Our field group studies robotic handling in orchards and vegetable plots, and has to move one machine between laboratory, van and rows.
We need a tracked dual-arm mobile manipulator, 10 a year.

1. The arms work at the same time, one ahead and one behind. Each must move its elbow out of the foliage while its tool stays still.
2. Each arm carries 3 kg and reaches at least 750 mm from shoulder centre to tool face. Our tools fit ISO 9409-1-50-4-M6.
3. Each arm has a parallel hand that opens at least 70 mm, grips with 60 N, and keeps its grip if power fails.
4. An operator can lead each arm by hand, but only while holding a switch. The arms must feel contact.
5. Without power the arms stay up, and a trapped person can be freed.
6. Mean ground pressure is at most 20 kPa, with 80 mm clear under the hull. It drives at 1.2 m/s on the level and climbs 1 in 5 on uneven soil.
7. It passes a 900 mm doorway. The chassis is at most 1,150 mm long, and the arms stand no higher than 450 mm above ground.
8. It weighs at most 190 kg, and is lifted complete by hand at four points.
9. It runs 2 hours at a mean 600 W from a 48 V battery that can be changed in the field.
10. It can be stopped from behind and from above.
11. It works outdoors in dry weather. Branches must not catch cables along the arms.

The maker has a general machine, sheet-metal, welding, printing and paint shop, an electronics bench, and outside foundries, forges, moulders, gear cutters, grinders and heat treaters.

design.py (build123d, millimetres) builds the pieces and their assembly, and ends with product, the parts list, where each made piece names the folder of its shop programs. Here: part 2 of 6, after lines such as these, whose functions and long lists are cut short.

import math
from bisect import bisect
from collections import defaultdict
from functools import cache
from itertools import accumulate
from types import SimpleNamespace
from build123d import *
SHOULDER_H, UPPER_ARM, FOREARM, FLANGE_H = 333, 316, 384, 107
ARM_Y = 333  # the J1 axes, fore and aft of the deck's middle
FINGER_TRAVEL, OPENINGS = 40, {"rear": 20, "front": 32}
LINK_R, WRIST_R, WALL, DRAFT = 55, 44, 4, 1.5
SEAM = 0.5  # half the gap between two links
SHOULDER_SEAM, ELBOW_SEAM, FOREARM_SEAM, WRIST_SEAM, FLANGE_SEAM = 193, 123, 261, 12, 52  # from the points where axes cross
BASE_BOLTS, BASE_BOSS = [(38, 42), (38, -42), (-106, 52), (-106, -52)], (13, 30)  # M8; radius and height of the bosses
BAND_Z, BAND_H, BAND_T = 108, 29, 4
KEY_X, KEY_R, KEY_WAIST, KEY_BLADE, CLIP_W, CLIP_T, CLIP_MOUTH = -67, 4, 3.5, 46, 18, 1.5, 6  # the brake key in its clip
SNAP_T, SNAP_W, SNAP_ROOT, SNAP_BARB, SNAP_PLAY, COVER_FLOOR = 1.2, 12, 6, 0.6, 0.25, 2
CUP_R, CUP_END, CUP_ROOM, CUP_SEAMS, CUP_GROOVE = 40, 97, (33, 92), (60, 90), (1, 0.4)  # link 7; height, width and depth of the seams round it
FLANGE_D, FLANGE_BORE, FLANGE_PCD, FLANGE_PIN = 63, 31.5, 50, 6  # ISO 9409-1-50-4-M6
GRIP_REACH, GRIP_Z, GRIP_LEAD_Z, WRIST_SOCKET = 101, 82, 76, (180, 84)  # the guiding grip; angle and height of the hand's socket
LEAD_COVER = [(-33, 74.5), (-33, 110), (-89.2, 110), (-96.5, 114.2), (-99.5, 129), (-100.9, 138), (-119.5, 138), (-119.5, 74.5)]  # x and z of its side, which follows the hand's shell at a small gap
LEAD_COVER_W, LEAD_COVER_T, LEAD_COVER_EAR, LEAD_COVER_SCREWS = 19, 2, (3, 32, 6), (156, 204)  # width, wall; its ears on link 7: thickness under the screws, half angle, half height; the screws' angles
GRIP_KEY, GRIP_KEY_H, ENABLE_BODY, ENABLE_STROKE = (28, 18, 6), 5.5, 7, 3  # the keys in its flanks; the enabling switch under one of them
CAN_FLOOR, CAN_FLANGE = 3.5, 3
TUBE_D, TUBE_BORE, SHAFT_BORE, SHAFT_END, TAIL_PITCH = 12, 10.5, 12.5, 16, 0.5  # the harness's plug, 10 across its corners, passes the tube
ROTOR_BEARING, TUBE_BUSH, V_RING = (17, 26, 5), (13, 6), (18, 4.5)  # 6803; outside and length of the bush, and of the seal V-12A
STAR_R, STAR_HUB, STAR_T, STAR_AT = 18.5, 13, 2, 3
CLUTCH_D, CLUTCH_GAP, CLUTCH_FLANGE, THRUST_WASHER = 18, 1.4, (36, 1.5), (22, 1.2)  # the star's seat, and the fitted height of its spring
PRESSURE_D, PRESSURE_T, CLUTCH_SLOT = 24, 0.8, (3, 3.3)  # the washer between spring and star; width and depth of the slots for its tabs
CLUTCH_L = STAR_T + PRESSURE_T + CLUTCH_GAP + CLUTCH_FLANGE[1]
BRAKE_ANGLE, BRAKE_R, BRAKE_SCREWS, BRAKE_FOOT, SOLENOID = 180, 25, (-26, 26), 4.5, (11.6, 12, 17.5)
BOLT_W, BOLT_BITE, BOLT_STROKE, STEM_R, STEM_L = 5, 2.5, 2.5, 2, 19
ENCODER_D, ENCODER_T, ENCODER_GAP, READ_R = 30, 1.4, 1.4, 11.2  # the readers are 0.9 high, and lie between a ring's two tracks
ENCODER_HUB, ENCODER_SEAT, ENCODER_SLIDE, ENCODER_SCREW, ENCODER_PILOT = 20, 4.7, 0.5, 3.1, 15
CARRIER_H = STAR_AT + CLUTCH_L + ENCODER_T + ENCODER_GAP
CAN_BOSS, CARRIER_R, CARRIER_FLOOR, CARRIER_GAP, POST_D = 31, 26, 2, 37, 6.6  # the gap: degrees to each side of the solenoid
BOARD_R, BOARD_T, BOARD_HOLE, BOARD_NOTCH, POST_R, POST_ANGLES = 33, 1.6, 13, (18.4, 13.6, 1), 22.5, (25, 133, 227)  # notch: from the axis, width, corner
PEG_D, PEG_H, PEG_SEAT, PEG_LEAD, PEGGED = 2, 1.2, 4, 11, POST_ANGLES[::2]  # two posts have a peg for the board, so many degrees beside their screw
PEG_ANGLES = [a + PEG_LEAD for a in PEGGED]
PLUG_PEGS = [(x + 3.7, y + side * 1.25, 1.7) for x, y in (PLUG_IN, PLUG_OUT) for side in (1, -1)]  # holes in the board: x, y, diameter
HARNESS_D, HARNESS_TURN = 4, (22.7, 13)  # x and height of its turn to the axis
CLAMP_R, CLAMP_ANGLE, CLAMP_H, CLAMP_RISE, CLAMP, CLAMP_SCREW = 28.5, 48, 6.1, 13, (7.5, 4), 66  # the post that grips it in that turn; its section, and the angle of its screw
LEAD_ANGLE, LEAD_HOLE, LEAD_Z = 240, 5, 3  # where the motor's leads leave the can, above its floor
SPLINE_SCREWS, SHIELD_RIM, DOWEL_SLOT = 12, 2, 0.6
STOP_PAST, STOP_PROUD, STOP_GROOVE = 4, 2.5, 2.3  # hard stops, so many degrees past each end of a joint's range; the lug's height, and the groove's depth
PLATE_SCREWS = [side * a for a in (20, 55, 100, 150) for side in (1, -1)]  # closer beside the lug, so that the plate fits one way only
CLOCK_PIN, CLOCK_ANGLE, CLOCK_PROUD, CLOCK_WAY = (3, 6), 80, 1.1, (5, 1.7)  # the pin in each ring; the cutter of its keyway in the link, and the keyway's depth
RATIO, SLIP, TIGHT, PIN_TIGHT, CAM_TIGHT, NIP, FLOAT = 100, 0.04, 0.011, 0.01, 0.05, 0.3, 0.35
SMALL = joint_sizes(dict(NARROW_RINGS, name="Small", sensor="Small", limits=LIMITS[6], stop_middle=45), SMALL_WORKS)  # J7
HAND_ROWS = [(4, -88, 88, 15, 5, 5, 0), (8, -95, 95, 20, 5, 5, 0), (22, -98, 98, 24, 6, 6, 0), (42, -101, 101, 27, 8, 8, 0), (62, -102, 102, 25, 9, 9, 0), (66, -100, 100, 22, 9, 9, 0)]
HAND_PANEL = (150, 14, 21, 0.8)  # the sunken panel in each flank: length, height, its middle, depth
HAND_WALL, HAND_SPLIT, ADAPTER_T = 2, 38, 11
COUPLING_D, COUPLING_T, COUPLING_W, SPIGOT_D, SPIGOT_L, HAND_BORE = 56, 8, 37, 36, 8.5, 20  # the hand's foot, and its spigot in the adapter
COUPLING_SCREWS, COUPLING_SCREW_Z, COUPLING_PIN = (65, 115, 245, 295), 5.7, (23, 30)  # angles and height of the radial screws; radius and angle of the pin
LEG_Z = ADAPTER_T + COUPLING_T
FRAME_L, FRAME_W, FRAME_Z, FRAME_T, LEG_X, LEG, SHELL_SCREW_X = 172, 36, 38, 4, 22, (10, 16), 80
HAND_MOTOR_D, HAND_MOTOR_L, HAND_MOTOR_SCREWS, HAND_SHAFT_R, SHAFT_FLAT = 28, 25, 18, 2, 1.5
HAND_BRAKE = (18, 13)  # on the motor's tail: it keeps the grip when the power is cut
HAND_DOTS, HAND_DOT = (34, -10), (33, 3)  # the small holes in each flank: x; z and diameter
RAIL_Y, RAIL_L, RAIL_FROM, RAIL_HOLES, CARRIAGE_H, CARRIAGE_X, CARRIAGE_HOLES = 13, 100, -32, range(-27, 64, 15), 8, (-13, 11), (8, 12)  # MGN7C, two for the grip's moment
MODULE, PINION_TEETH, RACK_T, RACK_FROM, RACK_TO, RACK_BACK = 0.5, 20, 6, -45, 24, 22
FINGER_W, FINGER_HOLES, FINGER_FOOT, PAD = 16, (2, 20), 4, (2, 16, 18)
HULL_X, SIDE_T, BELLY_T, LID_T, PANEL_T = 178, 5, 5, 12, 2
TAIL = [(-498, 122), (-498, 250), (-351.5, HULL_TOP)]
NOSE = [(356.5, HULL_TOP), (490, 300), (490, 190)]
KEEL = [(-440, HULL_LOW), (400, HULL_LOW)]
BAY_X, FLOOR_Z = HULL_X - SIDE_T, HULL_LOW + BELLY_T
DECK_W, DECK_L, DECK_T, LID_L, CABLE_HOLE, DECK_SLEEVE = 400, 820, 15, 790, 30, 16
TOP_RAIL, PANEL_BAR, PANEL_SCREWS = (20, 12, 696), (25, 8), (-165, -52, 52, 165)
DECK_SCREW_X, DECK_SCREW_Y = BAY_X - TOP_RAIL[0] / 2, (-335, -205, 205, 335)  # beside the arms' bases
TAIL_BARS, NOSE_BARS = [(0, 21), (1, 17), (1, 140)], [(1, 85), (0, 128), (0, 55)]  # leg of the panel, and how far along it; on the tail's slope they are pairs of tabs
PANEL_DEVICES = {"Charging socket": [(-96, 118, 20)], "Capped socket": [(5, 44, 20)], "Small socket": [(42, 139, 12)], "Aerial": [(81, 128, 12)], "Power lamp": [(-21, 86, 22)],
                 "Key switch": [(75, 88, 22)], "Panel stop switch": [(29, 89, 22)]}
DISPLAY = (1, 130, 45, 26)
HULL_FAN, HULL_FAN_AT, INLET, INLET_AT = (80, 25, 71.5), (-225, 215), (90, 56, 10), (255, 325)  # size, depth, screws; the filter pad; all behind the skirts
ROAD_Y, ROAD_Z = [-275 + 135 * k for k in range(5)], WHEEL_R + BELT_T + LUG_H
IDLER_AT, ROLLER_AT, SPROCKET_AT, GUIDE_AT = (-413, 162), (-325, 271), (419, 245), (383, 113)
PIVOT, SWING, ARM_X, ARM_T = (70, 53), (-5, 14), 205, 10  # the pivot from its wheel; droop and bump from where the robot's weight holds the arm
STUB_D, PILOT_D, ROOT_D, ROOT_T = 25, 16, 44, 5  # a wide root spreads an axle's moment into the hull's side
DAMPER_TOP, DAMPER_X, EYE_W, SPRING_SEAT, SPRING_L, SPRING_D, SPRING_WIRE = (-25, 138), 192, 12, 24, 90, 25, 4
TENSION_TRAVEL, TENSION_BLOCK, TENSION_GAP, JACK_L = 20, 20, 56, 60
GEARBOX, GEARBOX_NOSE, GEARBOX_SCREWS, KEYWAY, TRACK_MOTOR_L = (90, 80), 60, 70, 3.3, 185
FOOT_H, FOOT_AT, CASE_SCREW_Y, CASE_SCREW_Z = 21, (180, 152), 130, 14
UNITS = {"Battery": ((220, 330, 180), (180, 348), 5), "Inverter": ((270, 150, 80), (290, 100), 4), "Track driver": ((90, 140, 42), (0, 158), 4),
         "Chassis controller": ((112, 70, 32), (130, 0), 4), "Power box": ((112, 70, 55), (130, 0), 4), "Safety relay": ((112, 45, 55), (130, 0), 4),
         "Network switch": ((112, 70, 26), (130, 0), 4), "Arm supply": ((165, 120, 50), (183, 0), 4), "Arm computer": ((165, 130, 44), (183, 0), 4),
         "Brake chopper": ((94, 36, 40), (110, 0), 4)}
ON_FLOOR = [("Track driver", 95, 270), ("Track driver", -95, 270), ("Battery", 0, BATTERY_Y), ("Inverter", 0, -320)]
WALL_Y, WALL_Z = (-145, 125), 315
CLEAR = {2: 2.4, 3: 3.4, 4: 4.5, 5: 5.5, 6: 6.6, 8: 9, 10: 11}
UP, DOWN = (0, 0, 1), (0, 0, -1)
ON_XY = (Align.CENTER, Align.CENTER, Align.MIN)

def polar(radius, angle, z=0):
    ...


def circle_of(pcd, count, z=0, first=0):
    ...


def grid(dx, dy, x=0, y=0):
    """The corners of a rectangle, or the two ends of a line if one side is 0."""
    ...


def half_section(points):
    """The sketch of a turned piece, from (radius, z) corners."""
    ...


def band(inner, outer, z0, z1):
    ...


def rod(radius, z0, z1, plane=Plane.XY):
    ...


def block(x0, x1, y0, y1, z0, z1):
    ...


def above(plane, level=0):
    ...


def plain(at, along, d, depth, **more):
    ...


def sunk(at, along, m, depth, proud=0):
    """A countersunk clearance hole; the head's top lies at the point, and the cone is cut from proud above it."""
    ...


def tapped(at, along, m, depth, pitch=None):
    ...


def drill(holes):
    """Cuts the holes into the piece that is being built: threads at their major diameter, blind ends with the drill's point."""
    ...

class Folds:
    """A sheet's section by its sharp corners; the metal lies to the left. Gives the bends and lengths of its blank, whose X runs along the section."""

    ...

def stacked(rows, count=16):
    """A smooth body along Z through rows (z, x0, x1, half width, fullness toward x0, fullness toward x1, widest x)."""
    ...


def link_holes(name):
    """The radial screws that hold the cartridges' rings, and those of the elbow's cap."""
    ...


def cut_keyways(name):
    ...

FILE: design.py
def make_base_band():
    """The collar on the base, with a badge in front and a clip for the brake key behind."""
    r = LINK_R + 0.1
    with BuildPart() as collar:
        revolve(half_section([(r, 0, 1.5), (r + BAND_T, 0, 1), (r + BAND_T, BAND_H, 1.5), (r, BAND_H)]))
        with BuildSketch(Plane.YZ.offset(r - 4)):
            with Locations((0, BAND_H / 2)):
                Circle(BAND_H / 2 - 0.2)
        extrude(amount=BAND_T + 5)
        with BuildSketch(Plane((KEY_X, 0, BAND_H / 2), (1, 0, 0), (0, -1, 0))):
            Circle(KEY_WAIST + 0.1 + CLIP_T)
            Rectangle(-KEY_X - r, 6, align=(Align.MIN, Align.CENTER))
            Circle(KEY_WAIST + 0.1, mode=Mode.SUBTRACT)
            Rectangle(2 * KEY_R, CLIP_MOUTH, align=(Align.MAX, Align.CENTER), mode=Mode.SUBTRACT)
        extrude(amount=CLIP_W / 2, both=True)
        with BuildSketch(Plane.YZ.offset(2 - r)):  # the clip's foot, with its two holes
            with Locations((0, BAND_H / 2)):
                RectangleRounded(CLIP_W, BAND_H - 2, 4)
        extrude(amount=-BAND_T - 4)
        add([rod(2, -r - BAND_T - 3, -r - 2, Plane((0, 0, z), z_dir=(1, 0, 0))) for z in (5, BAND_H - 5)], mode=Mode.SUBTRACT)
        add([rod(r, -1, BAND_H + 1), block(KEY_X, 0, CLIP_W, CLIP_W + 1.5, -1, BAND_H + 1)], mode=Mode.SUBTRACT)  # slit, to spring round the raw casting
    return collar.part


def make_badge():
    with BuildPart() as badge:
        revolve(half_section([(0, 0), (13, 0), (13, 2, 0.8), (0, 2)]))
    return badge.part


def make_brake_key():
    neck = CLIP_W / 2 + 0.2
    with BuildPart() as key:
        revolve(half_section([(0, -KEY_BLADE), (KEY_R - 1.5, -KEY_BLADE), (KEY_R, 4 - KEY_BLADE), (KEY_R, -neck), (KEY_WAIST, -neck), (KEY_WAIST, neck), (7.5, neck, 1), (7.5, 34, 3), (0, 34)]))
    return key.part


def tool_flange_profile():
    r, seam, top = SMALL.seat / 2, FLANGE_SEAM + SEAM, FLANGE_SEAM + SMALL.depth
    return [(r, seam, 0.5), (CUP_R, seam, 0.5), (CUP_R, CUP_END, 2), (FLANGE_D / 2, CUP_END), (FLANGE_D / 2, FLANGE_H, 0.5), (FLANGE_BORE / 2, FLANGE_H, 0.5),
            (FLANGE_BORE / 2, CUP_ROOM[1]), CUP_ROOM, (CUP_ROOM[0], top), (r, top)]


def tool_flange_holes():
    angle, z = WRIST_SOCKET
    return [*link_holes("flange"), *[tapped(at, DOWN, 6, 10) for at in circle_of(FLANGE_PCD, 4, FLANGE_H)],
            plain(polar(FLANGE_PCD / 2, -45, FLANGE_H), DOWN, FLANGE_PIN - 0.2, 17, ream=FLANGE_PIN),
            tapped((CUP_R, 0, GRIP_Z), (-1, 0, 0), 5, 9), plain((CUP_R, 0, GRIP_LEAD_Z), (-1, 0, 0), LEAD_HOLE, 9), tapped(polar(CUP_R, angle, z), polar(-1, angle), 8, 10, pitch=1),
            *[tapped(polar(CUP_R, a, z), polar(-1, a), 3, 9) for a in LEAD_COVER_SCREWS]]


def make_tool_flange():
    """Link 7, with the ISO 9409-1-50-4-M6 face."""
    with BuildPart() as flange:
        revolve(half_section(tool_flange_profile()))
        for z in CUP_SEAMS:
            revolve(band(CUP_R - CUP_GROOVE[1], CUP_R + 1, z, z + CUP_GROOVE[0]), mode=Mode.SUBTRACT)
        cut_keyways("flange")
        drill(tool_flange_holes())
    return flange.part


GRIP_PLANE = Plane((0, 0, GRIP_Z), (0, 0, 1), (1, 0, 0))
GRIP_BUTTONS = [Plane((72, side * 15, GRIP_Z + 2), (1, 0, 0), (0, side, 0)).offset(-deep) for side, deep in ((1, 0), (-1, ENABLE_BODY))]  # guiding key, enabling switch
GUIDE_BUTTON, GUIDE_BUTTON_R = Plane((80, 0, GRIP_Z - 11), z_dir=(1, 0, -3)), 6
GRIP_FORK = Vector(60, 0, GRIP_LEAD_Z)  # the ways for the three keys' leads meet here


def make_guiding_grip():
    """The handle on link 7 by which the arm is led; its saddle keeps it from turning."""
    with BuildPart() as grip:
        add(GRIP_PLANE * stacked([(26, -25, 15, 24, 4, 4, -5), (55, -21, 17, 19, 4, 4, -2), (88, -12, 17, 18, 4, 4, 2), (GRIP_REACH, -4, 13, 11, 3, 3, 4)], 10))
        add([rod(CUP_R, FLANGE_SEAM, FLANGE_H), rod(CLEAR[5] / 2, 0, 50, GRIP_PLANE), rod(5, CUP_R + 6, GRIP_REACH + 1, GRIP_PLANE)], mode=Mode.SUBTRACT)
        for plane in GRIP_BUTTONS:
            with BuildSketch(plane):
                RectangleRounded(*GRIP_KEY)
                offset(amount=0.2)
            extrude(amount=10 + ENABLE_BODY, mode=Mode.SUBTRACT)
        add(rod(GUIDE_BUTTON_R + 0.2, 0, 10, GUIDE_BUTTON), mode=Mode.SUBTRACT)
        for end in (Vector(CUP_R, 0, GRIP_LEAD_Z), *(plane.origin for plane in (*GRIP_BUTTONS, GUIDE_BUTTON))):
            add(rod(2, 0, (end - GRIP_FORK).length + 2, Plane(GRIP_FORK, z_dir=end - GRIP_FORK)), mode=Mode.SUBTRACT)
        with Locations(GRIP_FORK):
            Box(7, 6, 7, mode=Mode.SUBTRACT)
    return grip.part


def make_lead_cover():
    """Keeps branches off the hand's plug and lead. It is open toward the hand, and comes off before the plug is drawn."""
    (far, near), end, half, t = LEAD_COVER[-1], LEAD_COVER[-2][1], LEAD_COVER_W / 2, LEAD_COVER_T
    (thick, span, high), (way, z) = LEAD_COVER_EAR, WRIST_SOCKET
    seat = CUP_R + thick
    with BuildPart() as cover:
        with BuildSketch(Plane.XZ) as side:
            Polygon(*LEAD_COVER, align=None)
            fillet([v for v in side.vertices() if v.X < -110], 3)
        extrude(amount=half, both=True)
        revolve(Rot(0, 0, way - span) * band(CUP_R - 1, seat + 0.4, z - high, z + high), revolution_arc=2 * span)
        add([rod(CUP_R, 0, CUP_END + 0.5), block(far + t, 0, t - half, half - t, near + t, end - t)], mode=Mode.SUBTRACT)
        for angle in LEAD_COVER_SCREWS:
            hole = Plane((0, 0, z), z_dir=polar(1, angle))
            add([rod(CLEAR[3] / 2, CUP_R - 2, seat + 1, hole), rod(3.2, seat, seat + 9, hole)], mode=Mode.SUBTRACT)
    return cover.part


def make_guiding_button():
    with BuildPart() as button:
        revolve(half_section([(0, 0), (GUIDE_BUTTON_R, 0), (GUIDE_BUTTON_R, 4.5, 1), (0, 4.5)]))
    return button.part


def make_grip_pad():
    with BuildPart() as pad:
        with BuildSketch():
            RectangleRounded(*GRIP_KEY)
        extrude(amount=GRIP_KEY_H)
        fillet(pad.edges().group_by(Axis.Z)[-1], 2)
    return pad.part


def make_enabling_switch():
    """Both its channels are closed only while the key is held half way in."""
    with BuildPart() as switch:
        with BuildSketch():
            RectangleRounded(*GRIP_KEY)
        extrude(amount=ENABLE_BODY - 1)
        add(rod(4.03, 0.5, ENABLE_BODY), mode=Mode.SUBTRACT)
    return switch.part


def make_enabling_key():
    under = ENABLE_BODY - 1 + ENABLE_STROKE
    with BuildPart() as key:
        with BuildSketch(Plane.XY.offset(under)):
            RectangleRounded(*GRIP_KEY)
        extrude(amount=ENABLE_BODY + GRIP_KEY_H - under)
        fillet(key.edges().group_by(Axis.Z)[-1], 2)
        add(rod(4, 0.5 + ENABLE_STROKE, under))
    return key.part


# ---------------------------------------------------------------- joint cartridges

def housing_profile(j):
    body, ring, top, seat = j.body / 2, (j.seat - SLIP) / 2, j.nose - 0.1, j.bearing[1] / 2
    return [(j.spline_d / 2, j.back, 0.4), (body, j.back, 0.3), (body, -j.depth), (ring, -j.depth, 0.3), (ring, -j.rim, 0.3), (body, -j.rim), (body, top, 0.5),
            (seat, top, 0.5), (seat, j.under), (j.cup_room / 2, j.under), (j.cup_room / 2, j.spline), (j.spline_d / 2, j.spline)]


def plate_screws(j, z):
    return [polar(j.plate_pcd / 2, a, z) for a in PLATE_SCREWS]


def clock_hole(j, z):
    return plain(polar(j.seat / 2, CLOCK_ANGLE, z), polar(-1, CLOCK_ANGLE), CLOCK_PIN[0] - 0.2, CLOCK_PIN[1] - CLOCK_PROUD, ream=CLOCK_PIN[0] - PIN_TIGHT)


def housing_holes(j):
    return [*[tapped(polar(j.seat / 2, a, -j.screws_at), polar(-1, a), j.screw, 9.5) for a in range(0, 360, 60)],
            *[tapped(at, DOWN, j.gear_screw, 8.5) for at in plate_screws(j, j.nose)],
            *[tapped(at, UP, j.gear_screw, 9) for at in circle_of(j.spline_pcd, SPLINE_SCREWS, j.spline, 15)],
            *[tapped(at, UP, 3, 6.5) for at in circle_of(j.can_pcd, 3, j.back, 30)],
            clock_hole(j, -j.screws_at)]


def housing(j):
    with BuildPart() as part:
        revolve(Rot(0, 0, 22) * half_section(housing_profile(j)))
        drill(housing_holes(j))
    return part.part


def bearing_plate_holes(j):
    return [sunk(at, DOWN, j.gear_screw, j.plate_t + 1) for at in plate_screws(j, j.plate_t)]


def bearing_plate_profile(j, top):
    inner, outer = j.bearing[1] / 2 - 3.5, j.body / 2 + 0.5
    return [(inner, 0), (outer, 0), (outer, top), (inner, top)]


def bearing_plate(j):
    """Clamps the output bearing's outer ring in the housing. The lug of the hard stop is of one piece with it."""
    with BuildPart() as part:
        revolve(half_section(bearing_plate_profile(j, j.plate_t)))
        with Locations((j.stop_r, 0, j.plate_t)):
            Cylinder(j.stop_lug / 2, STOP_PROUD, align=ON_XY)
        drill(bearing_plate_holes(j))
    return part.part


def cup_holes(j, z, depth):
    count, pcd, m, _ = j.cup_screws
    return [plain(at, DOWN, CLEAR[m], depth) for at in circle_of(pcd, count, z)]


def dowel_places(j, z):
    return circle_of(j.dowel_pcd, 2, z, 180 / j.cup_screws[0])


def dowel_holes(j, z, depth, play=SLIP):
    """Two dowels, tight in the output hub, clock the stack from clamp ring to torque sensor and carry its torque."""
    return [plain(at, DOWN, j.dowel[0] - 0.2, depth + 1, ream=j.dowel[0] + play) for at in dowel_places(j, z)]


def torque_sensor_profile(j):
    ring, bore, top = (j.seat - SLIP) / 2, (j.bearing[0] - 0.02) / 2, j.rim + j.web
    hub = j.bearing[0] / 2 + 3
    return [(TUBE_BORE / 2, j.nose - 2), (bore, j.nose - 2, 0.4), (bore, j.nose), (hub, j.nose), (hub, j.rim), (ring, j.rim, 0.3), (ring, j.depth, 0.3), (j.rim_r, j.depth, 0.5),
            (j.rim_r, top), (TUBE_BORE / 2, top, 1)]


def torque_sensor_holes(j):
    radial = [tapped(polar(j.seat / 2, a, j.screws_at), polar(-1, a), j.screw, j.ring) for a in range(0, 360, 60)]
    top = j.rim + j.web
    return radial + cup_holes(j, top, top - j.nose + 3) + dowel_holes(j, top, top - j.nose + 3) + [clock_hole(j, j.screws_at)]


def stop_groove(j):
    """Start, middle and end of the groove in which the stop lug runs, and its width."""
    swing = (j.limits[1] - j.limits[0]) / 2 + STOP_PAST
    return [polar(j.stop_r, j.stop_middle + way * swing) for way in (-1, 0, 1)], j.stop_lug + 0.5


def sensor_windows(j):
    """Centre radius, width and half angle of the windows between the six spokes."""
    inner, outer = j.bearing[0] / 2 + 3.5, j.rim_r - 0.5
    width = min(outer - inner, 12)
    radius = outer - width / 2
    return radius, width, 30 - math.degrees(math.asin((width + j.spoke) / 2 / radius))


def torque_sensor(j):
    """The output ring: hub and rim joined by gauged spokes. Opposite spokes lie in one arm of the bridge, so that tilt cancels."""
    radius, width, half = sensor_windows(j)
    with BuildPart() as part:
        revolve(Rot(0, 0, 30) * half_section(torque_sensor_profile(j)))
        with BuildSketch(Plane.XY.offset(j.rim)):
            for a in range(0, 360, 60):
                SlotArc(Edge.make_three_point_arc(polar(radius, a - half), polar(radius, a), polar(radius, a + half)), width)
        extrude(amount=j.web, dir=UP, mode=Mode.SUBTRACT)
        with BuildSketch(Plane.XY.offset(j.rim)):
            arc, wide = stop_groove(j)
            SlotArc(Edge.make_three_point_arc(*arc), wide)
        extrude(amount=STOP_GROOVE, dir=UP, mode=Mode.SUBTRACT)
        drill(torque_sensor_holes(j))
    return part.part


def gauge_foil(j):
    """Its tabs lay the gauges on the spokes' flanks, at half their thickness: torque strains them there, and tilt does not."""
    inner, (radius, width, half) = j.bearing[0] / 2, sensor_windows(j)
    flank, low = width / 2 - 0.03, -j.web / 2 - 1
    tab = half_section([(flank - 0.4, low), (flank, low), (flank, 0), (flank + 3, 0), (flank + 3, 0.4), (flank - 0.4, 0.4)])
    with BuildPart() as part:
        with BuildSketch():
            with PolarLocations(0, 3, 30, 180):
                Rectangle(2 * j.rim_r - 6, j.spoke - 3)
            Circle(inner + 2.5)
            Circle(inner, mode=Mode.SUBTRACT)
        extrude(amount=0.4)
        for window in range(0, 360, 60):
            for side in (1, -1):
                end = polar(radius, window + side * half)
                revolve(Pos(end) * Rot(0, 0, window + side * 150 - 15) * tab, Axis(end, UP), 30)
    return part.part


def output_hub_profile(j):
    r, pilot, bore, top = (j.bearing[0] - 0.01) / 2, (j.pilot - 0.02) / 2, TUBE_D / 2, j.bearing[2] + 1 - NIP
    end = -j.boss[1] - j.clamp_t + 1
    return [(bore, end, 0.3), (pilot, end, 0.3), (pilot, 0), (r + 3, 0, 0.3), (r + 3, 3), (r, 3), (r, top, 0.5), (bore, top)]


def output_hub_holes(j):
    top = j.bearing[2] + 1 - NIP
    return cup_holes(j, top, top + 1) + dowel_holes(j, top, top + 1, play=-PIN_TIGHT)


def output_hub(j):
    """Its pilot centres flexspline and clamp ring. It ends short of the torque sensor, so that the screws clamp the bearing's inner ring between the two."""
    with BuildPart() as part:
        revolve(half_section(output_hub_profile(j)))
        drill(output_hub_holes(j))
    return part.part


def clamp_ring_profile(j):
    return [(j.pilot / 2 + 0.05, 0), (j.boss[0] / 2, 0, 0.5), (j.boss[0] / 2, j.clamp_t, 0.5), (j.pilot / 2 + 0.05, j.clamp_t, 0.3)]


def clamp_ring_holes(j):
    count, pcd, m, _ = j.cup_screws
    return [tapped(at, DOWN, m, j.clamp_t + 2) for at in circle_of(pcd, count, j.clamp_t)] + [plain(at, DOWN, j.dowel[0] + 0.2, j.clamp_t + 1) for at in dowel_places(j, j.clamp_t)]


def clamp_ring(j):
    with BuildPart() as part:
        revolve(half_section(clamp_ring_profile(j)))
        drill(clamp_ring_holes(j))
    return part.part


def tube_length(j):
    return j.nose - 2 - j.tube_end


def cable_tube(j):
    """Keeps the harness off the rotor, and brings the output's angle back to the board. It is ground, stops against the torque sensor, and its tail runs in the rotor's bush."""
    with BuildPart() as part:
        revolve(band(TUBE_BORE / 2, (TUBE_D - SLIP) / 2, 0, tube_length(j)))
    return part.part


def make_tube_bush():
    with BuildPart() as bush:
        revolve(half_section([(TUBE_D / 2 + 0.04, 0), (TUBE_BUSH[0] / 2 + 0.025, 0), (TUBE_BUSH[0] / 2 + 0.025, TUBE_BUSH[1], 0.15), (TUBE_D / 2 + 0.04, TUBE_BUSH[1], 0.15)]))
    return bush.part


def make_shaft_seal():
    """V-ring, stretched from its free bore of 10.5 onto the cable tube; its lip runs on the wave generator's hub, and keeps the grease out of the hollow shaft."""
    r, lip, high = (TUBE_D - SLIP) / 2 - 0.02, V_RING[0] / 2, V_RING[1]
    with BuildPart() as seal:
        revolve(half_section([(r, 1.1), (lip - 0.6, 0), (lip, 0), (lip, 0.4), (r + 1.2, 1.5), (lip, 1.8), (lip - 0.8, high), (r, high)]))
    return seal.part


def shield_profile(j):
    r, ring, end = (j.spline_d - SLIP) / 2, ROTOR_BEARING[1] / 2, -1 - ROTOR_BEARING[2]
    seat, step = ring + 0.015, j.spline_pcd / 2 - j.gear_screw - 0.5
    return [(seat, end, 0.3), (ring + 3, end, 0.3), (ring + 3, -j.shield_t), (step, -j.shield_t), (step, -SHIELD_RIM), (r, -SHIELD_RIM), (r, 0, 0.4),
            (ring - 1.5, 0), (ring - 1.5, -1), (seat, -1)]


def shield_holes(j):
    return [plain(at, DOWN, CLEAR[j.gear_screw], SHIELD_RIM + 1) for at in circle_of(j.spline_pcd, SPLINE_SCREWS, 0, 15)]


def shield(j):
    """Clamps the circular spline, and holds the rotor's front bearing, whose seals keep the grease from the motor."""
    with BuildPart() as part:
        revolve(half_section(shield_profile(j)))
        drill(shield_holes(j))
    return part.part


def rotor_shaft_profile(j):
    """From the face of the shield. The wave generator is pressed on, the rotor bonded; the tail is threaded for the clutch hub, and ends in the encoder ring's pilot."""
    bore, cam, tail, journal, drum_r = SHAFT_BORE / 2, (SHAFT_END + CAM_TIGHT) / 2, SHAFT_END / 2, (ROTOR_BEARING[0] + TIGHT) / 2, (j.rotor_bore - SLIP) / 2
    front, shoulder, end, seat = j.shield - 1 - ROTOR_BEARING[2], j.star + THRUST_WASHER[1], j.tip, TUBE_BUSH[0] / 2
    pilot = (ENCODER_PILOT - 0.03) / 2
    corners = [(seat, end, 0.3), (pilot, end, 0.3), (pilot, j.tail), (tail, j.tail + 0.5), (tail, shoulder), (journal, shoulder),
               (journal, j.floor), (journal + 1.2, j.floor), (journal + 1.2, j.stack_end - 3.5),
               (drum_r + 1.5, j.stack_end - 3.5), (drum_r + 1.5, j.stack_end - 2), (drum_r, j.stack_end - 2), (drum_r, j.stack_top + 2, 0.5), (journal + 1.2, j.stack_top + 2),
               (journal + 1.2, front), (journal, front), (journal, j.shield + 0.5), (cam, j.shield + 0.5), (cam, j.spline, 0.3), (bore, j.spline),
               (bore, end + TUBE_BUSH[1]), (seat, end + TUBE_BUSH[1])]
    return [(r, z - j.shield, *edge) for r, z, *edge in corners]


def tail_thread(j):
    """From and to, on the rotor shaft."""
    return j.tail - j.shield, j.star + 0.1 - j.shield


def rotor_shaft(j):
    with BuildPart() as part:
        revolve(half_section(rotor_shaft_profile(j)))
    return part.part


def motor_can_profile(j):
    """From the housing's back face."""
    bore, spigot, seat, outside = (j.stator + 0.05) / 2, (j.spline_d - SLIP) / 2, ROTOR_BEARING[1] / 2, j.stator / 2 + 3
    floor, shoulder = j.floor - j.back, j.stack_end - j.back
    lip, boss = floor - ROTOR_BEARING[2] - FLOAT, (CAN_BOSS - SLIP) / 2
    return [(seat - 1.5, floor - 6), (boss, floor - 6, 0.3), (boss, floor - CAN_FLOOR), (outside, floor - CAN_FLOOR, 1), (outside, -CAN_FLANGE), (j.body / 2, -CAN_FLANGE), (j.body / 2, 0),
            (spigot, 0), (spigot, 1.5, 0.3), (bore, 1.5, 0.5), (bore, shoulder), (bore - 0.7, shoulder), (bore - 0.7, floor), (seat, floor, 0.3), (seat, lip), (seat - 1.5, lip)]


def motor_can_holes(j):
    return [*[plain(at, DOWN, CLEAR[3], CAN_FLANGE + 1) for at in circle_of(j.can_pcd, 3, 0, 30)],
            plain(polar(j.stator / 2 + 3, LEAD_ANGLE, j.floor - j.back + LEAD_Z), polar(-1, LEAD_ANGLE), LEAD_HOLE, 5),
            *[tapped(polar(POST_R, a, j.floor - j.back - CAN_FLOOR), UP, 3, CAN_FLOOR + 1) for a in (*POST_ANGLES, CLAMP_SCREW, *(BRAKE_ANGLE + b for b in BRAKE_SCREWS))]]


def motor_can(j):
    with BuildPart() as part:
        revolve(half_section(motor_can_profile(j)))
        drill(motor_can_holes(j))
    return part.part


def make_lead_bush():
    r = (LEAD_HOLE - 0.1) / 2
    with BuildPart() as bush:
        revolve(half_section([(2, -3), (r, -3), (r, 0), (r + 1, 0), (r + 1, 1), (2, 1, 0.4)]))
    return bush.part


def circular_spline(j):
    # The set is ordered with its bores opened for the hollow shaft; its teeth and the cam's ellipse are not drawn
    with BuildPart() as part:
        revolve(half_section([(j.pitch_d / 2 + 0.05, 0), (j.spline_d / 2 - 0.01, 0, 0.5), (j.spline_d / 2 - 0.01, j.spline_w, 0.5), (j.pitch_d / 2 + 0.05, j.spline_w)]))
        with PolarLocations(j.spline_pcd / 2, SPLINE_SCREWS, 15):
            Hole(CLEAR[j.gear_screw] / 2)
    return part.part


def flexspline(j):
    r, boss, end = j.pitch_d / 2 - 0.1, j.boss[0] / 2, 0.5 - j.cup_l - j.spline_w
    with BuildPart() as part:
        revolve(half_section([(j.pilot / 2, 0, 0.4), (boss, 0), (boss, -1), (r, -1, 2), (r, end), (r - 0.8, end), (r - 0.8, -1.8, 1.5), (boss, -1.8), (boss, -j.boss[1]), (j.pilot / 2, -j.boss[1])]))
        drill(cup_holes(j, 0, j.boss[1]))
        with BuildSketch():  # radial slots for the dowels, so that the pilot alone centres it
            with PolarLocations(j.dowel_pcd / 2, 2, 180 / j.cup_screws[0]):
                SlotCenterToCenter(DOWEL_SLOT, j.dowel[0] + SLIP)
        extrude(amount=-j.boss[1], mode=Mode.SUBTRACT)
    return part.part


def wave_generator(j):
    r, top = j.pitch_d / 2 - 1, j.spline_w - 0.5
    with BuildPart() as part:
        revolve(half_section([(SHAFT_END / 2, 0, 0.25), (r, 0), (r, top), (r - 1.5, top), (r - 1.5, top - 1.5), (r - 5, top - 1.5), (r - 5, top), (r - 8, top),
                              (r - 8, top / 2), (11, top / 2), (11, top), (SHAFT_END / 2, top)]))
    return part.part


def stator(j):
    r, bore = j.stator / 2, j.air_gap / 2
    with BuildPart() as part:
        revolve(half_section([(bore, 0), (r, 0, 0.3), (r, j.stack, 0.3), (bore, j.stack)]))
        with Locations((0, 0, j.stack / 2)):
            with PolarLocations((r + bore - 1) / 2, 12):
                Box(r - bore - 3.6, bore * 0.42, j.stack + 2 * j.coil)  # coils
    return part.part


def rotor(j):
    with BuildPart() as part:
        revolve(half_section([(j.rotor_bore / 2, -2, 0.3), (j.air_gap / 2 - 0.6, -2), (j.air_gap / 2 - 0.6, j.stack + 2), (j.rotor_bore / 2, j.stack + 2)]))
    return part.part


def bearing_ring(sizes, outer, split=0.5):
    """One ring of a bearing; the outer one takes in the rolling elements and seals."""
    bore, outside, width = sizes[0] / 2, sizes[1] / 2, sizes[2]
    mid, edge = bore + (outside - bore) * split + (0.03 if outer else 0), outside if outer else bore
    with BuildPart() as part:
        revolve(half_section([(edge, 0, 0.3), (mid, 0), (mid, width), (edge, width, 0.3)]))
    return part.part


def make_brake_star():
    """Three straight spokes for the bolt to meet. It is held by friction only: when the bolt falls in at speed it slips, at 1.6 to 2.4 N m in the large joints and 0.3 to 0.5 in the small."""
    with BuildPart() as star:
        with BuildSketch() as outline:
            with PolarLocations(STAR_R / 2, 3, BRAKE_ANGLE + 60):
                Rectangle(STAR_R, 4)
            Circle(STAR_HUB)
            fillet([v for v in outline.vertices() if abs(Vector(v).length - STAR_HUB) < 0.01 and abs(v.Y) > 0.1], 1.5)
            Circle(CLUTCH_D / 2 + 0.12, mode=Mode.SUBTRACT)
        extrude(amount=STAR_T)
    return star.part


def clutch_hub_profile():
    bore, (outside, flange) = (SHAFT_END - TAIL_PITCH) / 2, CLUTCH_FLANGE
    return [(bore, 0), (outside / 2, 0), (outside / 2, flange), (CLUTCH_D / 2, flange), (CLUTCH_D / 2, CLUTCH_L, 0.3), (bore, CLUTCH_L)]

def clutch_hub_holes():
    """Its thread, and two holes for a pin spanner."""
    return [tapped((0, 0, 0), UP, SHAFT_END, CLUTCH_L + 1, TAIL_PITCH), *[plain(at, UP, 1.6, CLUTCH_FLANGE[1] + 1) for at in circle_of(ENCODER_D + 2.2, 2)]]


def make_clutch_hub():
    """Screwed home on the thrust washer with thread lock, it sets the height of the star's spring. Its slots drive the pressure washer."""
    with BuildPart() as hub:
        revolve(half_section(clutch_hub_profile()))
        drill(clutch_hub_holes())
        with BuildSketch(Plane.XY.offset(CLUTCH_L)):
            Rectangle(CLUTCH_SLOT[0], PRESSURE_D)
        extrude(amount=-CLUTCH_SLOT[1], mode=Mode.SUBTRACT)
    return hub.part


def make_pressure_washer():
    """Its tabs turn it with hub and spring, so that the star slips between two flat, hard faces."""
    with BuildPart() as part:
        with BuildSketch():
            Circle(PRESSURE_D / 2)
            Circle(CLUTCH_D / 2 + 0.12, mode=Mode.SUBTRACT)
            with PolarLocations(SHAFT_END / 2 + 0.15, 2, 90):
                Rectangle(2, CLUTCH_SLOT[0] - 0.25, align=(Align.MIN, Align.CENTER))
        extrude(amount=PRESSURE_T)
    return part.part


def make_large_clutch_spring():
    """As fitted: its rim on the hub, its inner edge on the pressure washer."""
    bore, outside, t = 18.3 / 2, 35.5 / 2, 0.9
    with BuildPart() as spring:
        revolve(half_section([(bore, CLUTCH_GAP - t), (outside - 0.5, 0), (outside, 0), (outside, t), (bore + 0.5, CLUTCH_GAP), (bore, CLUTCH_GAP)]))
    return spring.part


def make_small_clutch_spring():
    return washer(18.3, 24, CLUTCH_GAP)  # its waves are not drawn


def make_thrust_washer():
    return washer(SHAFT_END + 0.1, *THRUST_WASHER)


STEM_PLANE = Plane((BRAKE_R, 0, 0))


def make_brake_solenoid():
    """From the back of the motor can. Its frame guides the bolt; when the current fails, its spring lifts the bolt in between the spokes."""
    deep, wide, high = SOLENOID
    inner, span = BRAKE_R - deep / 2, BRAKE_SCREWS[1] + 9
    with BuildPart() as coil:
        revolve(Rot(0, 0, -span) * band(inner, POST_R + 4.5, -BRAKE_FOOT, 0), revolution_arc=2 * span)
        add(block(inner, inner + deep, -wide / 2, wide / 2, -high, 0))
        add([block(0, BRAKE_R + STEM_R + 1.05, -BOLT_W / 2 - 0.05, BOLT_W / 2 + 0.05, -STAR_AT - STAR_T, 0), rod(STEM_R + 0.03, -high, 0, STEM_PLANE)], mode=Mode.SUBTRACT)
        drill([plain(polar(POST_R, a), DOWN, CLEAR[3], BRAKE_FOOT) for a in BRAKE_SCREWS])
    return coil.part


def make_brake_bolt():
    """Released. Its stem stands out of the solenoid, where the key or a finger pushes it in without power."""
    top = BOLT_STROKE - STAR_AT - STAR_T
    with BuildPart() as bolt:
        add([block(STAR_R - BOLT_BITE, BRAKE_R + STEM_R + 1, -BOLT_W / 2, BOLT_W / 2, top, 0), rod(STEM_R, -STEM_L, top, STEM_PLANE)])
        chamfer(bolt.edges().group_by(Axis.Z)[0], 0.8)
    return bolt.part


def carrier_posts():
    """The posts' outlines; those with a peg are drawn out to carry it."""
    with BuildSketch(mode=Mode.PRIVATE) as posts:
        for angle in POST_ANGLES:
            screw, peg = polar(POST_R, angle), polar(POST_R, angle + PEG_LEAD)
            with Locations(screw):
                Circle(POST_D / 2)
            if angle in PEGGED:
                with Locations(peg):
                    Circle(PEG_SEAT / 2)
                way, aside = angle + PEG_LEAD / 2 + 90, math.degrees(math.acos((POST_D - PEG_SEAT) / 2 / (peg - screw).length))
                Polygon(*[at + polar(d / 2, way + side * aside) for at, d, side in ((screw, POST_D, -1), (peg, PEG_SEAT, -1), (peg, PEG_SEAT, 1), (screw, POST_D, 1))], align=None)
    return posts.faces()


def make_board_carrier():
    """Three posts on a ring that is open for the solenoid. Its bore sits on the motor can's boss, and its two pegs centre the board with the encoders' readers."""
    posts = carrier_posts()
    with BuildPart() as carrier:
        revolve(Rot(0, 0, BRAKE_ANGLE + CARRIER_GAP) * band(CAN_BOSS / 2, CARRIER_R, -CARRIER_FLOOR, 0), revolution_arc=360 - 2 * CARRIER_GAP)
        for post in posts:
            extrude(post, CARRIER_H, DOWN)
        with BuildSketch(Plane.XY.offset(-CARRIER_H)):
            with Locations(*[polar(POST_R, a) for a in PEG_ANGLES]):
                Circle(PEG_D / 2 - 0.05)
        extrude(amount=-PEG_H)
        drill(carrier_holes())
    return carrier.part


def carrier_holes():
    return [plain(polar(POST_R, a), DOWN, CLEAR[3], CARRIER_H + 1) for a in (*POST_ANGLES, CLAMP_SCREW)]


def make_harness_post():
    """Reaches past the board's edge and grips the harness, so that no twist comes to the plug. Its heel lies against the carrier's rim."""
    start, span, at = CLAMP_ANGLE - 6, CLAMP_SCREW - CLAMP_ANGLE + 15, Rot(0, 0, CLAMP_ANGLE) * Pos(CLAMP_R, 0, 0)
    heel, grip = CARRIER_R + SNAP_PLAY, -CARRIER_H - CLAMP_H
    foot = [(POST_R - POST_D / 2, -CARRIER_FLOOR), (heel, -CARRIER_FLOOR), (heel, -0.4), (BOARD_R, -0.4), (BOARD_R, -BRAKE_FOOT), (POST_R - POST_D / 2, -BRAKE_FOOT)]
    with BuildPart() as post:
        revolve(Rot(0, 0, start) * half_section(foot), revolution_arc=span)
        with BuildSketch(Plane(at).offset(-BRAKE_FOOT)):
            RectangleRounded(*CLAMP, 1)
        extrude(amount=grip - 3 + BRAKE_FOOT)
        with BuildSketch(Plane(at * Pos(0, 0, grip) * Rot(90 + CLAMP_RISE, 0, 0))):
            Circle(HARNESS_D / 2)
            Rectangle(HARNESS_D - 0.7, 10)
        extrude(amount=CLAMP[1], both=True, mode=Mode.SUBTRACT)
        drill([plain(polar(POST_R, CLAMP_SCREW), DOWN, CLEAR[3], BRAKE_FOOT)])
    return post.part


def board_outline():
    """Notched for the brake solenoid and the harness post, with holes for cable tube, screws and the carrier's pegs."""
    near, wide, corner = BOARD_NOTCH
    with BuildSketch(mode=Mode.PRIVATE) as outline:
        Circle(BOARD_R)
        with Locations((-near, 0)):
            RectangleRounded(BOARD_R, wide, corner, align=(Align.MAX, Align.CENTER), mode=Mode.SUBTRACT)
        Circle(BOARD_HOLE / 2, mode=Mode.SUBTRACT)
        with PolarLocations(CLAMP_R - CLAMP[0] / 2 - 0.5, 1, -CLAMP_ANGLE):
            RectangleRounded(BOARD_R, CLAMP[1] + 1, 1.5, align=(Align.MIN, Align.CENTER), mode=Mode.SUBTRACT)
        with Locations(*[polar(POST_R, -a) for a in PEG_ANGLES]):
            Circle(PEG_D / 2, mode=Mode.SUBTRACT)
        with Locations(*[polar(POST_R, -a) for a in POST_ANGLES]):
            Circle(1.6, mode=Mode.SUBTRACT)
    return outline.face()


def make_driver_board():
    with BuildPart() as board:
        extrude(board_outline(), BOARD_T, UP)
        for x, y, d in PLUG_PEGS:
            with Locations((x, y)):
                Hole(d / 2)
    return board.part


def make_motor_encoder_ring():
    """Its poles are 1.28 wide, so that their field has died away at the other reader, behind the board."""
    return washer(ENCODER_PILOT, ENCODER_D, ENCODER_T)


def make_output_encoder_ring():
    """From its magnetised face. It slides on the cable tube down to a 0.5 feeler gauge on its reader, and is locked there by the set screw."""
    bore, hub, lip = TUBE_D / 2, ENCODER_HUB / 2, -ENCODER_SEAT - ENCODER_SLIDE
    with BuildPart() as ring:
        revolve(Rot(0, 0, 90) * half_section([(bore, 0, 0.3), (ENCODER_D / 2, 0), (ENCODER_D / 2, -ENCODER_T), (hub, -ENCODER_T), (hub, lip - 1, 0.3),
                                              (TUBE_BORE / 2, lip - 1, 0.6), (TUBE_BORE / 2, lip), (bore, lip)]))
        add(rod(1.5, 0, hub, Plane((0, 0, -ENCODER_SCREW), z_dir=(1, 0, 0))), mode=Mode.SUBTRACT)
    return ring.part


# ---------------------------------------------------------------- hand

RACK_Z, PITCH_R = FRAME_Z + FRAME_T + CARRIAGE_H, MODULE * PINION_TEETH / 2
PINION_Z = RACK_Z + 0.5


def hand_adapter_profile():
    pilot, floor = (FLANGE_BORE - SLIP) / 2, ADAPTER_T - SPIGOT_L - 0.3
    return [(HAND_BORE / 2, -3), (pilot, -3, 0.5), (pilot, 0), (FLANGE_D / 2, 0, 0.5), (FLANGE_D / 2, ADAPTER_T, 0.5), (SPIGOT_D / 2, ADAPTER_T, 0.5), (SPIGOT_D / 2, floor), (HAND_BORE / 2, floor)]


def hand_adapter_holes():
    return [*[plain((0, side * FLANGE_PCD / 2, ADAPTER_T), DOWN, CLEAR[6], ADAPTER_T + 1) for side in (1, -1)],
            *[sunk(polar(FLANGE_D / 2 - 0.3, a, COUPLING_SCREW_Z), polar(-1, a), 3, (FLANGE_D - SPIGOT_D) / 2 + 1, proud=1) for a in COUPLING_SCREWS],
            plain(polar(*COUPLING_PIN, ADAPTER_T), DOWN, CLOCK_PIN[0] - 0.2, CLOCK_PIN[1] - 2, ream=CLOCK_PIN[0] - PIN_TIGHT),
            plain(polar(FLANGE_PCD / 2, -45, ADAPTER_T), DOWN, FLANGE_PIN + 0.1, ADAPTER_T + 1)]


def make_hand_adapter():
    """Mates with the ISO 9409-1-50-4-M6 flange. The hand comes out of it whole, after four screws in its rim."""
    with BuildPart() as adapter:
        revolve(half_section(hand_adapter_profile()))
        drill(hand_adapter_holes())
    return adapter.part


def hand_coupling_profile():
    spigot, end, room = (SPIGOT_D - SLIP) / 2, ADAPTER_T - SPIGOT_L, HAND_MOTOR_D / 2 + 0.5
    floor = FRAME_Z - HAND_MOTOR_L - 0.5
    return [(HAND_BORE / 2, end), (spigot, end, 0.5), (spigot, ADAPTER_T), (COUPLING_D / 2, ADAPTER_T, 0.3), (COUPLING_D / 2, LEG_Z, 0.3), (room, LEG_Z, 0.3), (room, floor), (HAND_BORE / 2, floor)]


def hand_coupling_holes():
    return [*[tapped((side * LEG_X, 0, LEG_Z), DOWN, 4, COUPLING_T + 1.5) for side in (1, -1)],
            *[tapped(polar(SPIGOT_D / 2, a, COUPLING_SCREW_Z), polar(-1, a), 3, (SPIGOT_D - HAND_BORE) / 2 + 1.5) for a in COUPLING_SCREWS],
            plain(polar(*COUPLING_PIN, LEG_Z), DOWN, CLOCK_PIN[0] - 0.2, COUPLING_T + 1, ream=CLOCK_PIN[0] + SLIP)]


def make_hand_coupling():
    """The hand's foot: its spigot centres it in the adapter, and a pin clocks it."""
    with BuildPart() as coupling:
        revolve(half_section(hand_coupling_profile()))
        Box(2 * COUPLING_D, COUPLING_W, LEG_Z + 1, align=ON_XY, mode=Mode.INTERSECT)
        drill(hand_coupling_holes())
    return coupling.part


def hand_frame_holes():
    top = FRAME_Z + FRAME_T
    holes = [plain((0, 0, top), DOWN, 8, FRAME_T + 1)]
    for side in (1, -1):
        holes += [plain((side * LEG_X, 0, top), DOWN, CLEAR[4], top - LEG_Z + 1), plain((side * SHELL_SCREW_X, 0, top), DOWN, CLEAR[3], FRAME_T + 1),
                  plain((side * HAND_MOTOR_SCREWS / 2, 0, top), DOWN, CLEAR[3], FRAME_T + 1), *[tapped((side * x, side * RAIL_Y, top), DOWN, 2, FRAME_T + 1) for x in RAIL_HOLES]]
    return holes


def make_hand_frame():
    with BuildPart() as frame:
        with BuildSketch(Plane.XY.offset(FRAME_Z)):
            RectangleRounded(FRAME_L, FRAME_W, 8)
        extrude(amount=FRAME_T)
        with BuildSketch(Plane.XY.offset(LEG_Z)):
            with GridLocations(2 * LEG_X, 0, 2, 1):
                RectangleRounded(*LEG, 2)
        extrude(amount=FRAME_Z - LEG_Z)
        drill(hand_frame_holes())
    return frame.part


@cache
def hand_shell():
    low, high = HAND_ROWS[0][0], HAND_ROWS[-1][0]
    room = [(z + HAND_WALL * (low + high - 2 * z) / (high - low), x0 + HAND_WALL, x1 - HAND_WALL, half - HAND_WALL, *rest) for z, x0, x1, half, *rest in HAND_ROWS]
    return stacked(HAND_ROWS) - stacked(room)


def hand_panels():
    length, height, middle, deep = HAND_PANEL
    with BuildPart(mode=Mode.PRIVATE) as panels:
        with BuildSketch(Plane.XZ):
            with Locations((0, middle)):
                RectangleRounded(length, height, 3)
        extrude(amount=40, both=True)
        add(stacked([(z, x0, x1, half - deep, *rest) for z, x0, x1, half, *rest in HAND_ROWS]), mode=Mode.SUBTRACT)
    return panels.part


HAND_GLAND = Plane((-93, -4, 24), (0, 1, 0), (-1, 0, 0))


def make_hand_upper_shell():
    with BuildPart() as shell:
        add(hand_shell() - above(Plane.XY, HAND_SPLIT))
        add(hand_panels(), mode=Mode.SUBTRACT)
        add([rod(HAND_DOT[1] / 2, 0, 40, Plane((side * x, 0, HAND_DOT[0]), z_dir=(0, side, 0))) for side in (1, -1) for x in HAND_DOTS], mode=Mode.SUBTRACT)
        add([rod(4, HAND_ROWS[0][0] + 1, FRAME_Z, Plane((side * SHELL_SCREW_X, 0, 0))) for side in (1, -1)])
        add(rod(COUPLING_D / 2 + 0.4, 0, LEG_Z) & block(-40, 40, -COUPLING_W / 2 - 0.4, COUPLING_W / 2 + 0.4, 0, LEG_Z), mode=Mode.SUBTRACT)
        add([rod(FLANGE_D / 2 + 0.5, 0, ADAPTER_T + 0.5), block(-6, 6, -40, 40, 0, ADAPTER_T + 7), rod(3, -6, 12, HAND_GLAND)], mode=Mode.SUBTRACT)
        drill([plain((side * SHELL_SCREW_X, 0, FRAME_Z), DOWN, 2.3, 12) for side in (1, -1)])
    return shell.part


def make_hand_lower_shell():
    top, end = FRAME_Z + FRAME_T, HAND_ROWS[-1][0]
    with BuildPart() as shell:
        add(hand_shell() & above(Plane.XY, HAND_SPLIT + 0.2))
        for plane in (Plane((side * SHELL_SCREW_X, 0, 0)) for side in (1, -1)):
            add(rod(5, top, end - 1, plane))
            add([rod(CLEAR[3] / 2, top, end, plane), rod(3.3, top + 3, end, plane)], mode=Mode.SUBTRACT)
        with BuildSketch(Plane.XY.offset(end)):
            RectangleRounded(2 * (FINGER_TRAVEL + RACK_TO), FINGER_W + 2, 1.5)
        extrude(amount=-2 * HAND_WALL, mode=Mode.SUBTRACT)
    return shell.part


def make_hand_gear_motor():
    with BuildPart() as motor:
        revolve(half_section([(0, -HAND_MOTOR_L), (HAND_MOTOR_D / 2, -HAND_MOTOR_L, 1), (HAND_MOTOR_D / 2, 0, 0.5), (3.97, 0), (3.97, 3), (2.02, 3), (2.02, -6), (0, -6)]))
        add(rod(HAND_BRAKE[0] / 2, -HAND_MOTOR_L - HAND_BRAKE[1], -HAND_MOTOR_L))
        drill([tapped((x, y, 0), DOWN, 3, 5.5) for x, y in grid(HAND_MOTOR_SCREWS, 0)])
    return motor.part


def make_hand_motor_shaft():
    tip = RACK_Z + RACK_T - FRAME_Z - 0.3
    with BuildPart() as shaft:
        revolve(half_section([(0, -6), (HAND_SHAFT_R, -6), (HAND_SHAFT_R, tip, 0.3), (0, tip)]))
        add(block(SHAFT_FLAT, 3, -3, 3, PINION_Z - FRAME_Z, tip), mode=Mode.SUBTRACT)
    return shaft.part


def pinion_profile():
    return [(SHAFT_FLAT, 0), (PITCH_R + MODULE, 0), (PITCH_R + MODULE, RACK_T - 0.8), (SHAFT_FLAT, RACK_T - 0.8)]


def pinion_bore():
    with BuildSketch(mode=Mode.PRIVATE) as bore:
        Circle(HAND_SHAFT_R + SLIP / 2)
        split(bisect_by=Plane.YZ.offset(SHAFT_FLAT + SLIP / 2), keep=Keep.BOTTOM)
    return bore.face()


def make_pinion():
    """Module 0.5, 20 teeth, bonded on the flat of the motor's shaft."""
    base, root = PITCH_R * math.cos(math.radians(20)), PITCH_R - 1.25 * MODULE
    involute = lambda r: math.degrees(math.tan(a := math.acos(min(base / r, 1))) - a)
    half = lambda r: 90 / PINION_TEETH - 0.3 + involute(PITCH_R) - involute(r)
    with BuildPart() as pinion:
        with BuildSketch():
            with BuildLine():
                for a in range(0, 360, 360 // PINION_TEETH):
                    flanks = [[polar(r, a + side * half(r)) for r in (root, base, PITCH_R, PITCH_R + MODULE)] for side in (-1, 1)]
                    for flank in flanks:
                        Line(*flank[:2])
                        ThreePointArc(*flank[1:])
                    Line(flanks[0][-1], flanks[1][-1])
                    Line(flanks[1][0], polar(root, a + 360 / PINION_TEETH - half(root)))
            make_face()
            add(pinion_bore(), mode=Mode.SUBTRACT)
        extrude(amount=pinion_profile()[-1][1], dir=UP)
    return pinion.part


RACK_SCREWS = [(x, y) for middle in CARRIAGE_X for x, y in grid(*CARRIAGE_HOLES, middle, RAIL_Y) if x > 0 or y > RAIL_Y]  # none beside the teeth


def rack_holes():
    return [*[plain((x, y, RACK_T), DOWN, CLEAR[2], RACK_T + 1, countersink=4.2) for x, y in RACK_SCREWS],
            *[tapped((x, RAIL_Y, RACK_T), DOWN, 3, RACK_T + 1) for x in FINGER_HOLES]]


RACK_GAPS = [-math.pi * MODULE * k for k in range(-2, 28)]


def make_rack():
    """The slider of one finger, with its teeth along the inner edge."""
    slope, half = math.tan(math.radians(20)), math.pi * MODULE / 4 + 0.025
    with BuildPart() as rack:
        with BuildSketch():
            Polygon((RACK_FROM, PITCH_R - MODULE), (RACK_TO, PITCH_R - MODULE), (RACK_TO, RACK_BACK), (RACK_FROM, RACK_BACK), align=None)
            with Locations(*[(x, PITCH_R) for x in RACK_GAPS]):
                Polygon(*[(side * (half - y * slope), y) for side, y in ((-1, -MODULE), (1, -MODULE), (1, 1.25 * MODULE), (-1, 1.25 * MODULE))], align=None, mode=Mode.SUBTRACT)
        extrude(amount=RACK_T)
        drill(rack_holes())
    return rack.part


def finger_holes():
    return [plain((x, RAIL_Y, FINGER_FOOT), DOWN, CLEAR[3], FINGER_FOOT + 1) for x in FINGER_HOLES]


FOOT_SPAN = (-1.5, RACK_TO, FINGER_W / 2, RAIL_Y + 5)


def finger_side(corners):
    """Its heel clears the pinion and the other rack."""
    with BuildSketch(mode=Mode.PRIVATE) as side:
        Polygon(*[(x, max(z, 0.6)) for x, z in corners], align=None)
        fillet([v for v in side.vertices() if 15 < v.Y < 20 or v.Y == 40], 6)
    return side.face()


def finger(corners):
    with BuildPart() as part:
        extrude(Plane.XZ * finger_side(corners), FINGER_W / 2, both=True)
        add(block(*FOOT_SPAN, 0, FINGER_FOOT))
        drill(finger_holes())
    return part.part


def finger_pad(sizes):
    with BuildPart() as pad:
        with BuildSketch():
            RectangleRounded(*sizes[1:], 2)
        extrude(amount=sizes[0])
    return pad.part


def make_guide_rail():
    with BuildPart() as rail:
        add(block(RAIL_FROM, RAIL_FROM + RAIL_L, -3.5, 3.5, 0, 4.8))
        with Locations(*[(x, 0, 4.8) for x in RAIL_HOLES]):
            CounterBoreHole(1.2, 2.1, 2.3)
    return rail.part


def make_guide_carriage():
    with BuildPart() as carriage:
        add(block(-11.25, 11.25, -8.5, 8.5, 1.5, CARRIAGE_H))
        add(block(-12, 12, -3.53, 3.53, 0, 4.83), mode=Mode.SUBTRACT)
        drill([tapped((x, y, CARRIAGE_H), DOWN, 2, 2.5) for x, y in grid(*CARRIAGE_HOLES)])
    return carriage.part


def make_wrist_plug():
    """The hand's plug, in its socket on link 7."""
    with BuildPart() as plug:
        revolve(half_section([(0, -8), (4, -8), (4, 0), (6, 0), (6, 9, 1), (4.5, 9), (4.5, 24), (3, 32), (0, 32)]))
    return plug.part


# ---------------------------------------------------------------- hull

TAIL_FOLDS, NOSE_FOLDS, BELLY_FOLDS = Folds(TAIL, PANEL_T), Folds(NOSE, PANEL_T), Folds([TAIL[0], *KEEL, NOSE[-1]], BELLY_T)
PIVOTS = [(y + PIVOT[0], ROAD_Z + PIVOT[1]) for y in ROAD_Y]
DAMPER_STUDS = [(y + DAMPER_TOP[0], ROAD_Z + DAMPER_TOP[1]) for y in ROAD_Y]
DECK_SCREWS = [(side * DECK_SCREW_X, y) for side in (1, -1) for y in DECK_SCREW_Y]
ARM_BOLTS = [(y, end * (ARM_Y + x)) for end in (-1, 1) for x, y in BASE_BOLTS]


def hull_side_holes():
    return [tapped((y, z, SIDE_T), DOWN, 4, SIDE_T + 1.5) for middle in WALL_Y for y, z in grid(*UNITS["Power box"][1], middle, WALL_Z)]


def make_hull_side():
    with BuildPart() as side:
        with BuildSketch() as outline:
            Polygon(*TAIL[::-1], *KEEL, *NOSE[::-1], align=None)
            fillet(outline.vertices(), 8)
            with Locations(*PIVOTS, *DAMPER_STUDS, ROLLER_AT, GUIDE_AT):
                Circle(PILOT_D / 2 + 0.1, mode=Mode.SUBTRACT)
            with Locations(IDLER_AT):
                SlotCenterToCenter(TENSION_TRAVEL, PILOT_D + 0.2, mode=Mode.SUBTRACT)
            with Locations(SPROCKET_AT):
                Circle(GEARBOX_NOSE / 2 + 0.15, mode=Mode.SUBTRACT)
                with GridLocations(GEARBOX_SCREWS, GEARBOX_SCREWS, 2, 2):
                    Circle(CLEAR[8] / 2, mode=Mode.SUBTRACT)
            for at, length in ((HULL_FAN_AT, HULL_FAN[0] - 22), (INLET_AT, INLET[1] - 12)):
                with Locations(at):
                    with GridLocations(12, 0, 5 if at == HULL_FAN_AT else 7, 1):
                        SlotOverall(length, 7, 90, mode=Mode.SUBTRACT)
            with Locations(*grid(HULL_FAN[2], HULL_FAN[2], *HULL_FAN_AT)):
                Circle(2.6, mode=Mode.SUBTRACT)
        extrude(amount=SIDE_T)
        drill(hull_side_holes())
    return side.part


def belly_blank():
    with BuildSketch(mode=Mode.PRIVATE) as blank:
        with Locations((BELLY_FOLDS.length / 2, 0)):
            Rectangle(BELLY_FOLDS.length - 4, 2 * BAY_X)
    return blank.sketch


def belly_holes():
    into_piece = Plane(BELLY_FOLDS.on()).to_local_coords
    down = into_piece(Vector(DOWN)) - into_piece(Vector())
    return [tapped(into_piece(Vector(*at, FLOOR_Z)), down, UNITS[name][2], BELLY_T + 2) for name, x, y in ON_FLOOR for at in grid(*UNITS[name][1], x, y)]


def make_belly():
    with BuildPart() as belly:
        add(BELLY_FOLDS.folded(belly_blank()))
        drill(belly_holes())
    return belly.part


def top_rail_holes():
    return [tapped((0, y, 0), DOWN, 6, TOP_RAIL[1] + 2) for y in DECK_SCREW_Y]


def make_top_rail():
    with BuildPart() as rail:
        Box(TOP_RAIL[0], TOP_RAIL[2], TOP_RAIL[1], align=(Align.CENTER, Align.CENTER, Align.MAX))
        drill(top_rail_holes())
    return rail.part


def panel_bar_holes():
    return [tapped((0, y, 0), DOWN, 4, PANEL_BAR[1] + 1.5) for y in PANEL_SCREWS]


def make_panel_bar():
    with BuildPart() as bar:
        Box(PANEL_BAR[0], 2 * BAY_X, PANEL_BAR[1], align=(Align.CENTER, Align.CENTER, Align.MAX))
        drill(panel_bar_holes())
    return bar.part


def make_battery_keeper():
    """The battery's front flange slides under it, so that only the two screws toward the tail hold it."""
    with BuildPart() as bar:
        Box(2 * BAY_X, *PANEL_BAR, align=ON_XY)
    return bar.part


def panel_tab_holes():
    return [tapped((0, 0, 0), DOWN, 4, PANEL_BAR[1] + 1.5)]


def make_panel_tab():
    """Takes a screw of the tail panel, and leaves the way behind it open: battery, fuses, the controller's plugs and the rear arm's screws are reached there."""
    with BuildPart() as tab:
        Box(PANEL_BAR[0], 2 * (BAY_X - PANEL_SCREWS[-1]), PANEL_BAR[1], align=(Align.CENTER, Align.CENTER, Align.MAX))
        drill(panel_tab_holes())
    return tab.part


def panel_screws(bars):
    """Leg, distance along it and place across: four screws in the lowest bar, two in the others."""
    return [(leg, along, y) for k, (leg, along) in enumerate(bars) for y in (PANEL_SCREWS[::3] if k else PANEL_SCREWS)]


def panel_blank(folds, bars, start, end):
    with BuildSketch(mode=Mode.PRIVATE) as blank:
        with Locations(((start + end) / 2, 0)):
            RectangleRounded(end - start, 2 * HULL_X, 3)
        with Locations(*[(folds.starts[leg] + along, y) for leg, along, y in panel_screws(bars)]):
            Circle(2.5, mode=Mode.SUBTRACT)
    return blank.sketch


def tail_panel_blank():
    slope = TAIL_FOLDS.starts[1]
    with BuildSketch(mode=Mode.PRIVATE) as blank:
        add(panel_blank(TAIL_FOLDS, TAIL_BARS, 0, TAIL_FOLDS.length - 5))
        for x, along, hole in (device for devices in PANEL_DEVICES.values() for device in devices):
            with Locations((slope + along, -x)):
                Circle(hole / 2 + 0.15, mode=Mode.SUBTRACT)
        with Locations((slope + DISPLAY[1], -DISPLAY[0])):
            Rectangle(DISPLAY[3] + 0.3, DISPLAY[2] + 0.3, mode=Mode.SUBTRACT)
    return blank.sketch


def make_tail_panel():
    with BuildPart() as panel:
        add(TAIL_FOLDS.folded(tail_panel_blank()))
    return panel.part


def nose_panel_blank():
    return panel_blank(NOSE_FOLDS, NOSE_BARS, 6, NOSE_FOLDS.length)


def make_nose_panel():
    with BuildPart() as panel:
        add(NOSE_FOLDS.folded(nose_panel_blank()))
    return panel.part


def hull_lid_holes():
    return [*[plain((x, y, 0), UP, 7, LID_T + 1) for x, y in DECK_SCREWS], *[sunk((x, y, 0), UP, 8, LID_T + 1) for x, y in ARM_BOLTS]]


def hull_lid_blank():
    with BuildSketch(mode=Mode.PRIVATE) as blank:
        RectangleRounded(2 * HULL_X, LID_L, 6)
        Circle(CABLE_HOLE / 2, mode=Mode.SUBTRACT)
    return blank.sketch


def make_hull_lid():
    """The plate under the deck, which takes the arms' tilting moment. Sleeves carry its screws and the arms' through the plywood, metal on metal."""
    with BuildPart() as plate:
        extrude(hull_lid_blank(), LID_T)
        drill(hull_lid_holes())
    return plate.part


def lid_sleeve_profile():
    return [(CLEAR[6] / 2, 0), (DECK_SLEEVE / 2, 0, 0.5), (DECK_SLEEVE / 2, DECK_T, 0.3), (CLEAR[6] / 2, DECK_T)]


def lid_sleeve_holes():
    return [sunk((0, 0, DECK_T), DOWN, 6, DECK_T + 1)]


def make_lid_sleeve():
    with BuildPart() as sleeve:
        revolve(half_section(lid_sleeve_profile()))
        drill(lid_sleeve_holes())
    return sleeve.part


def deck_holes():
    return [plain((x, y, DECK_T), DOWN, 3.5, DECK_T + 1) for x, y in grid(2 * FOOT_AT[0], 2 * FOOT_AT[1])]
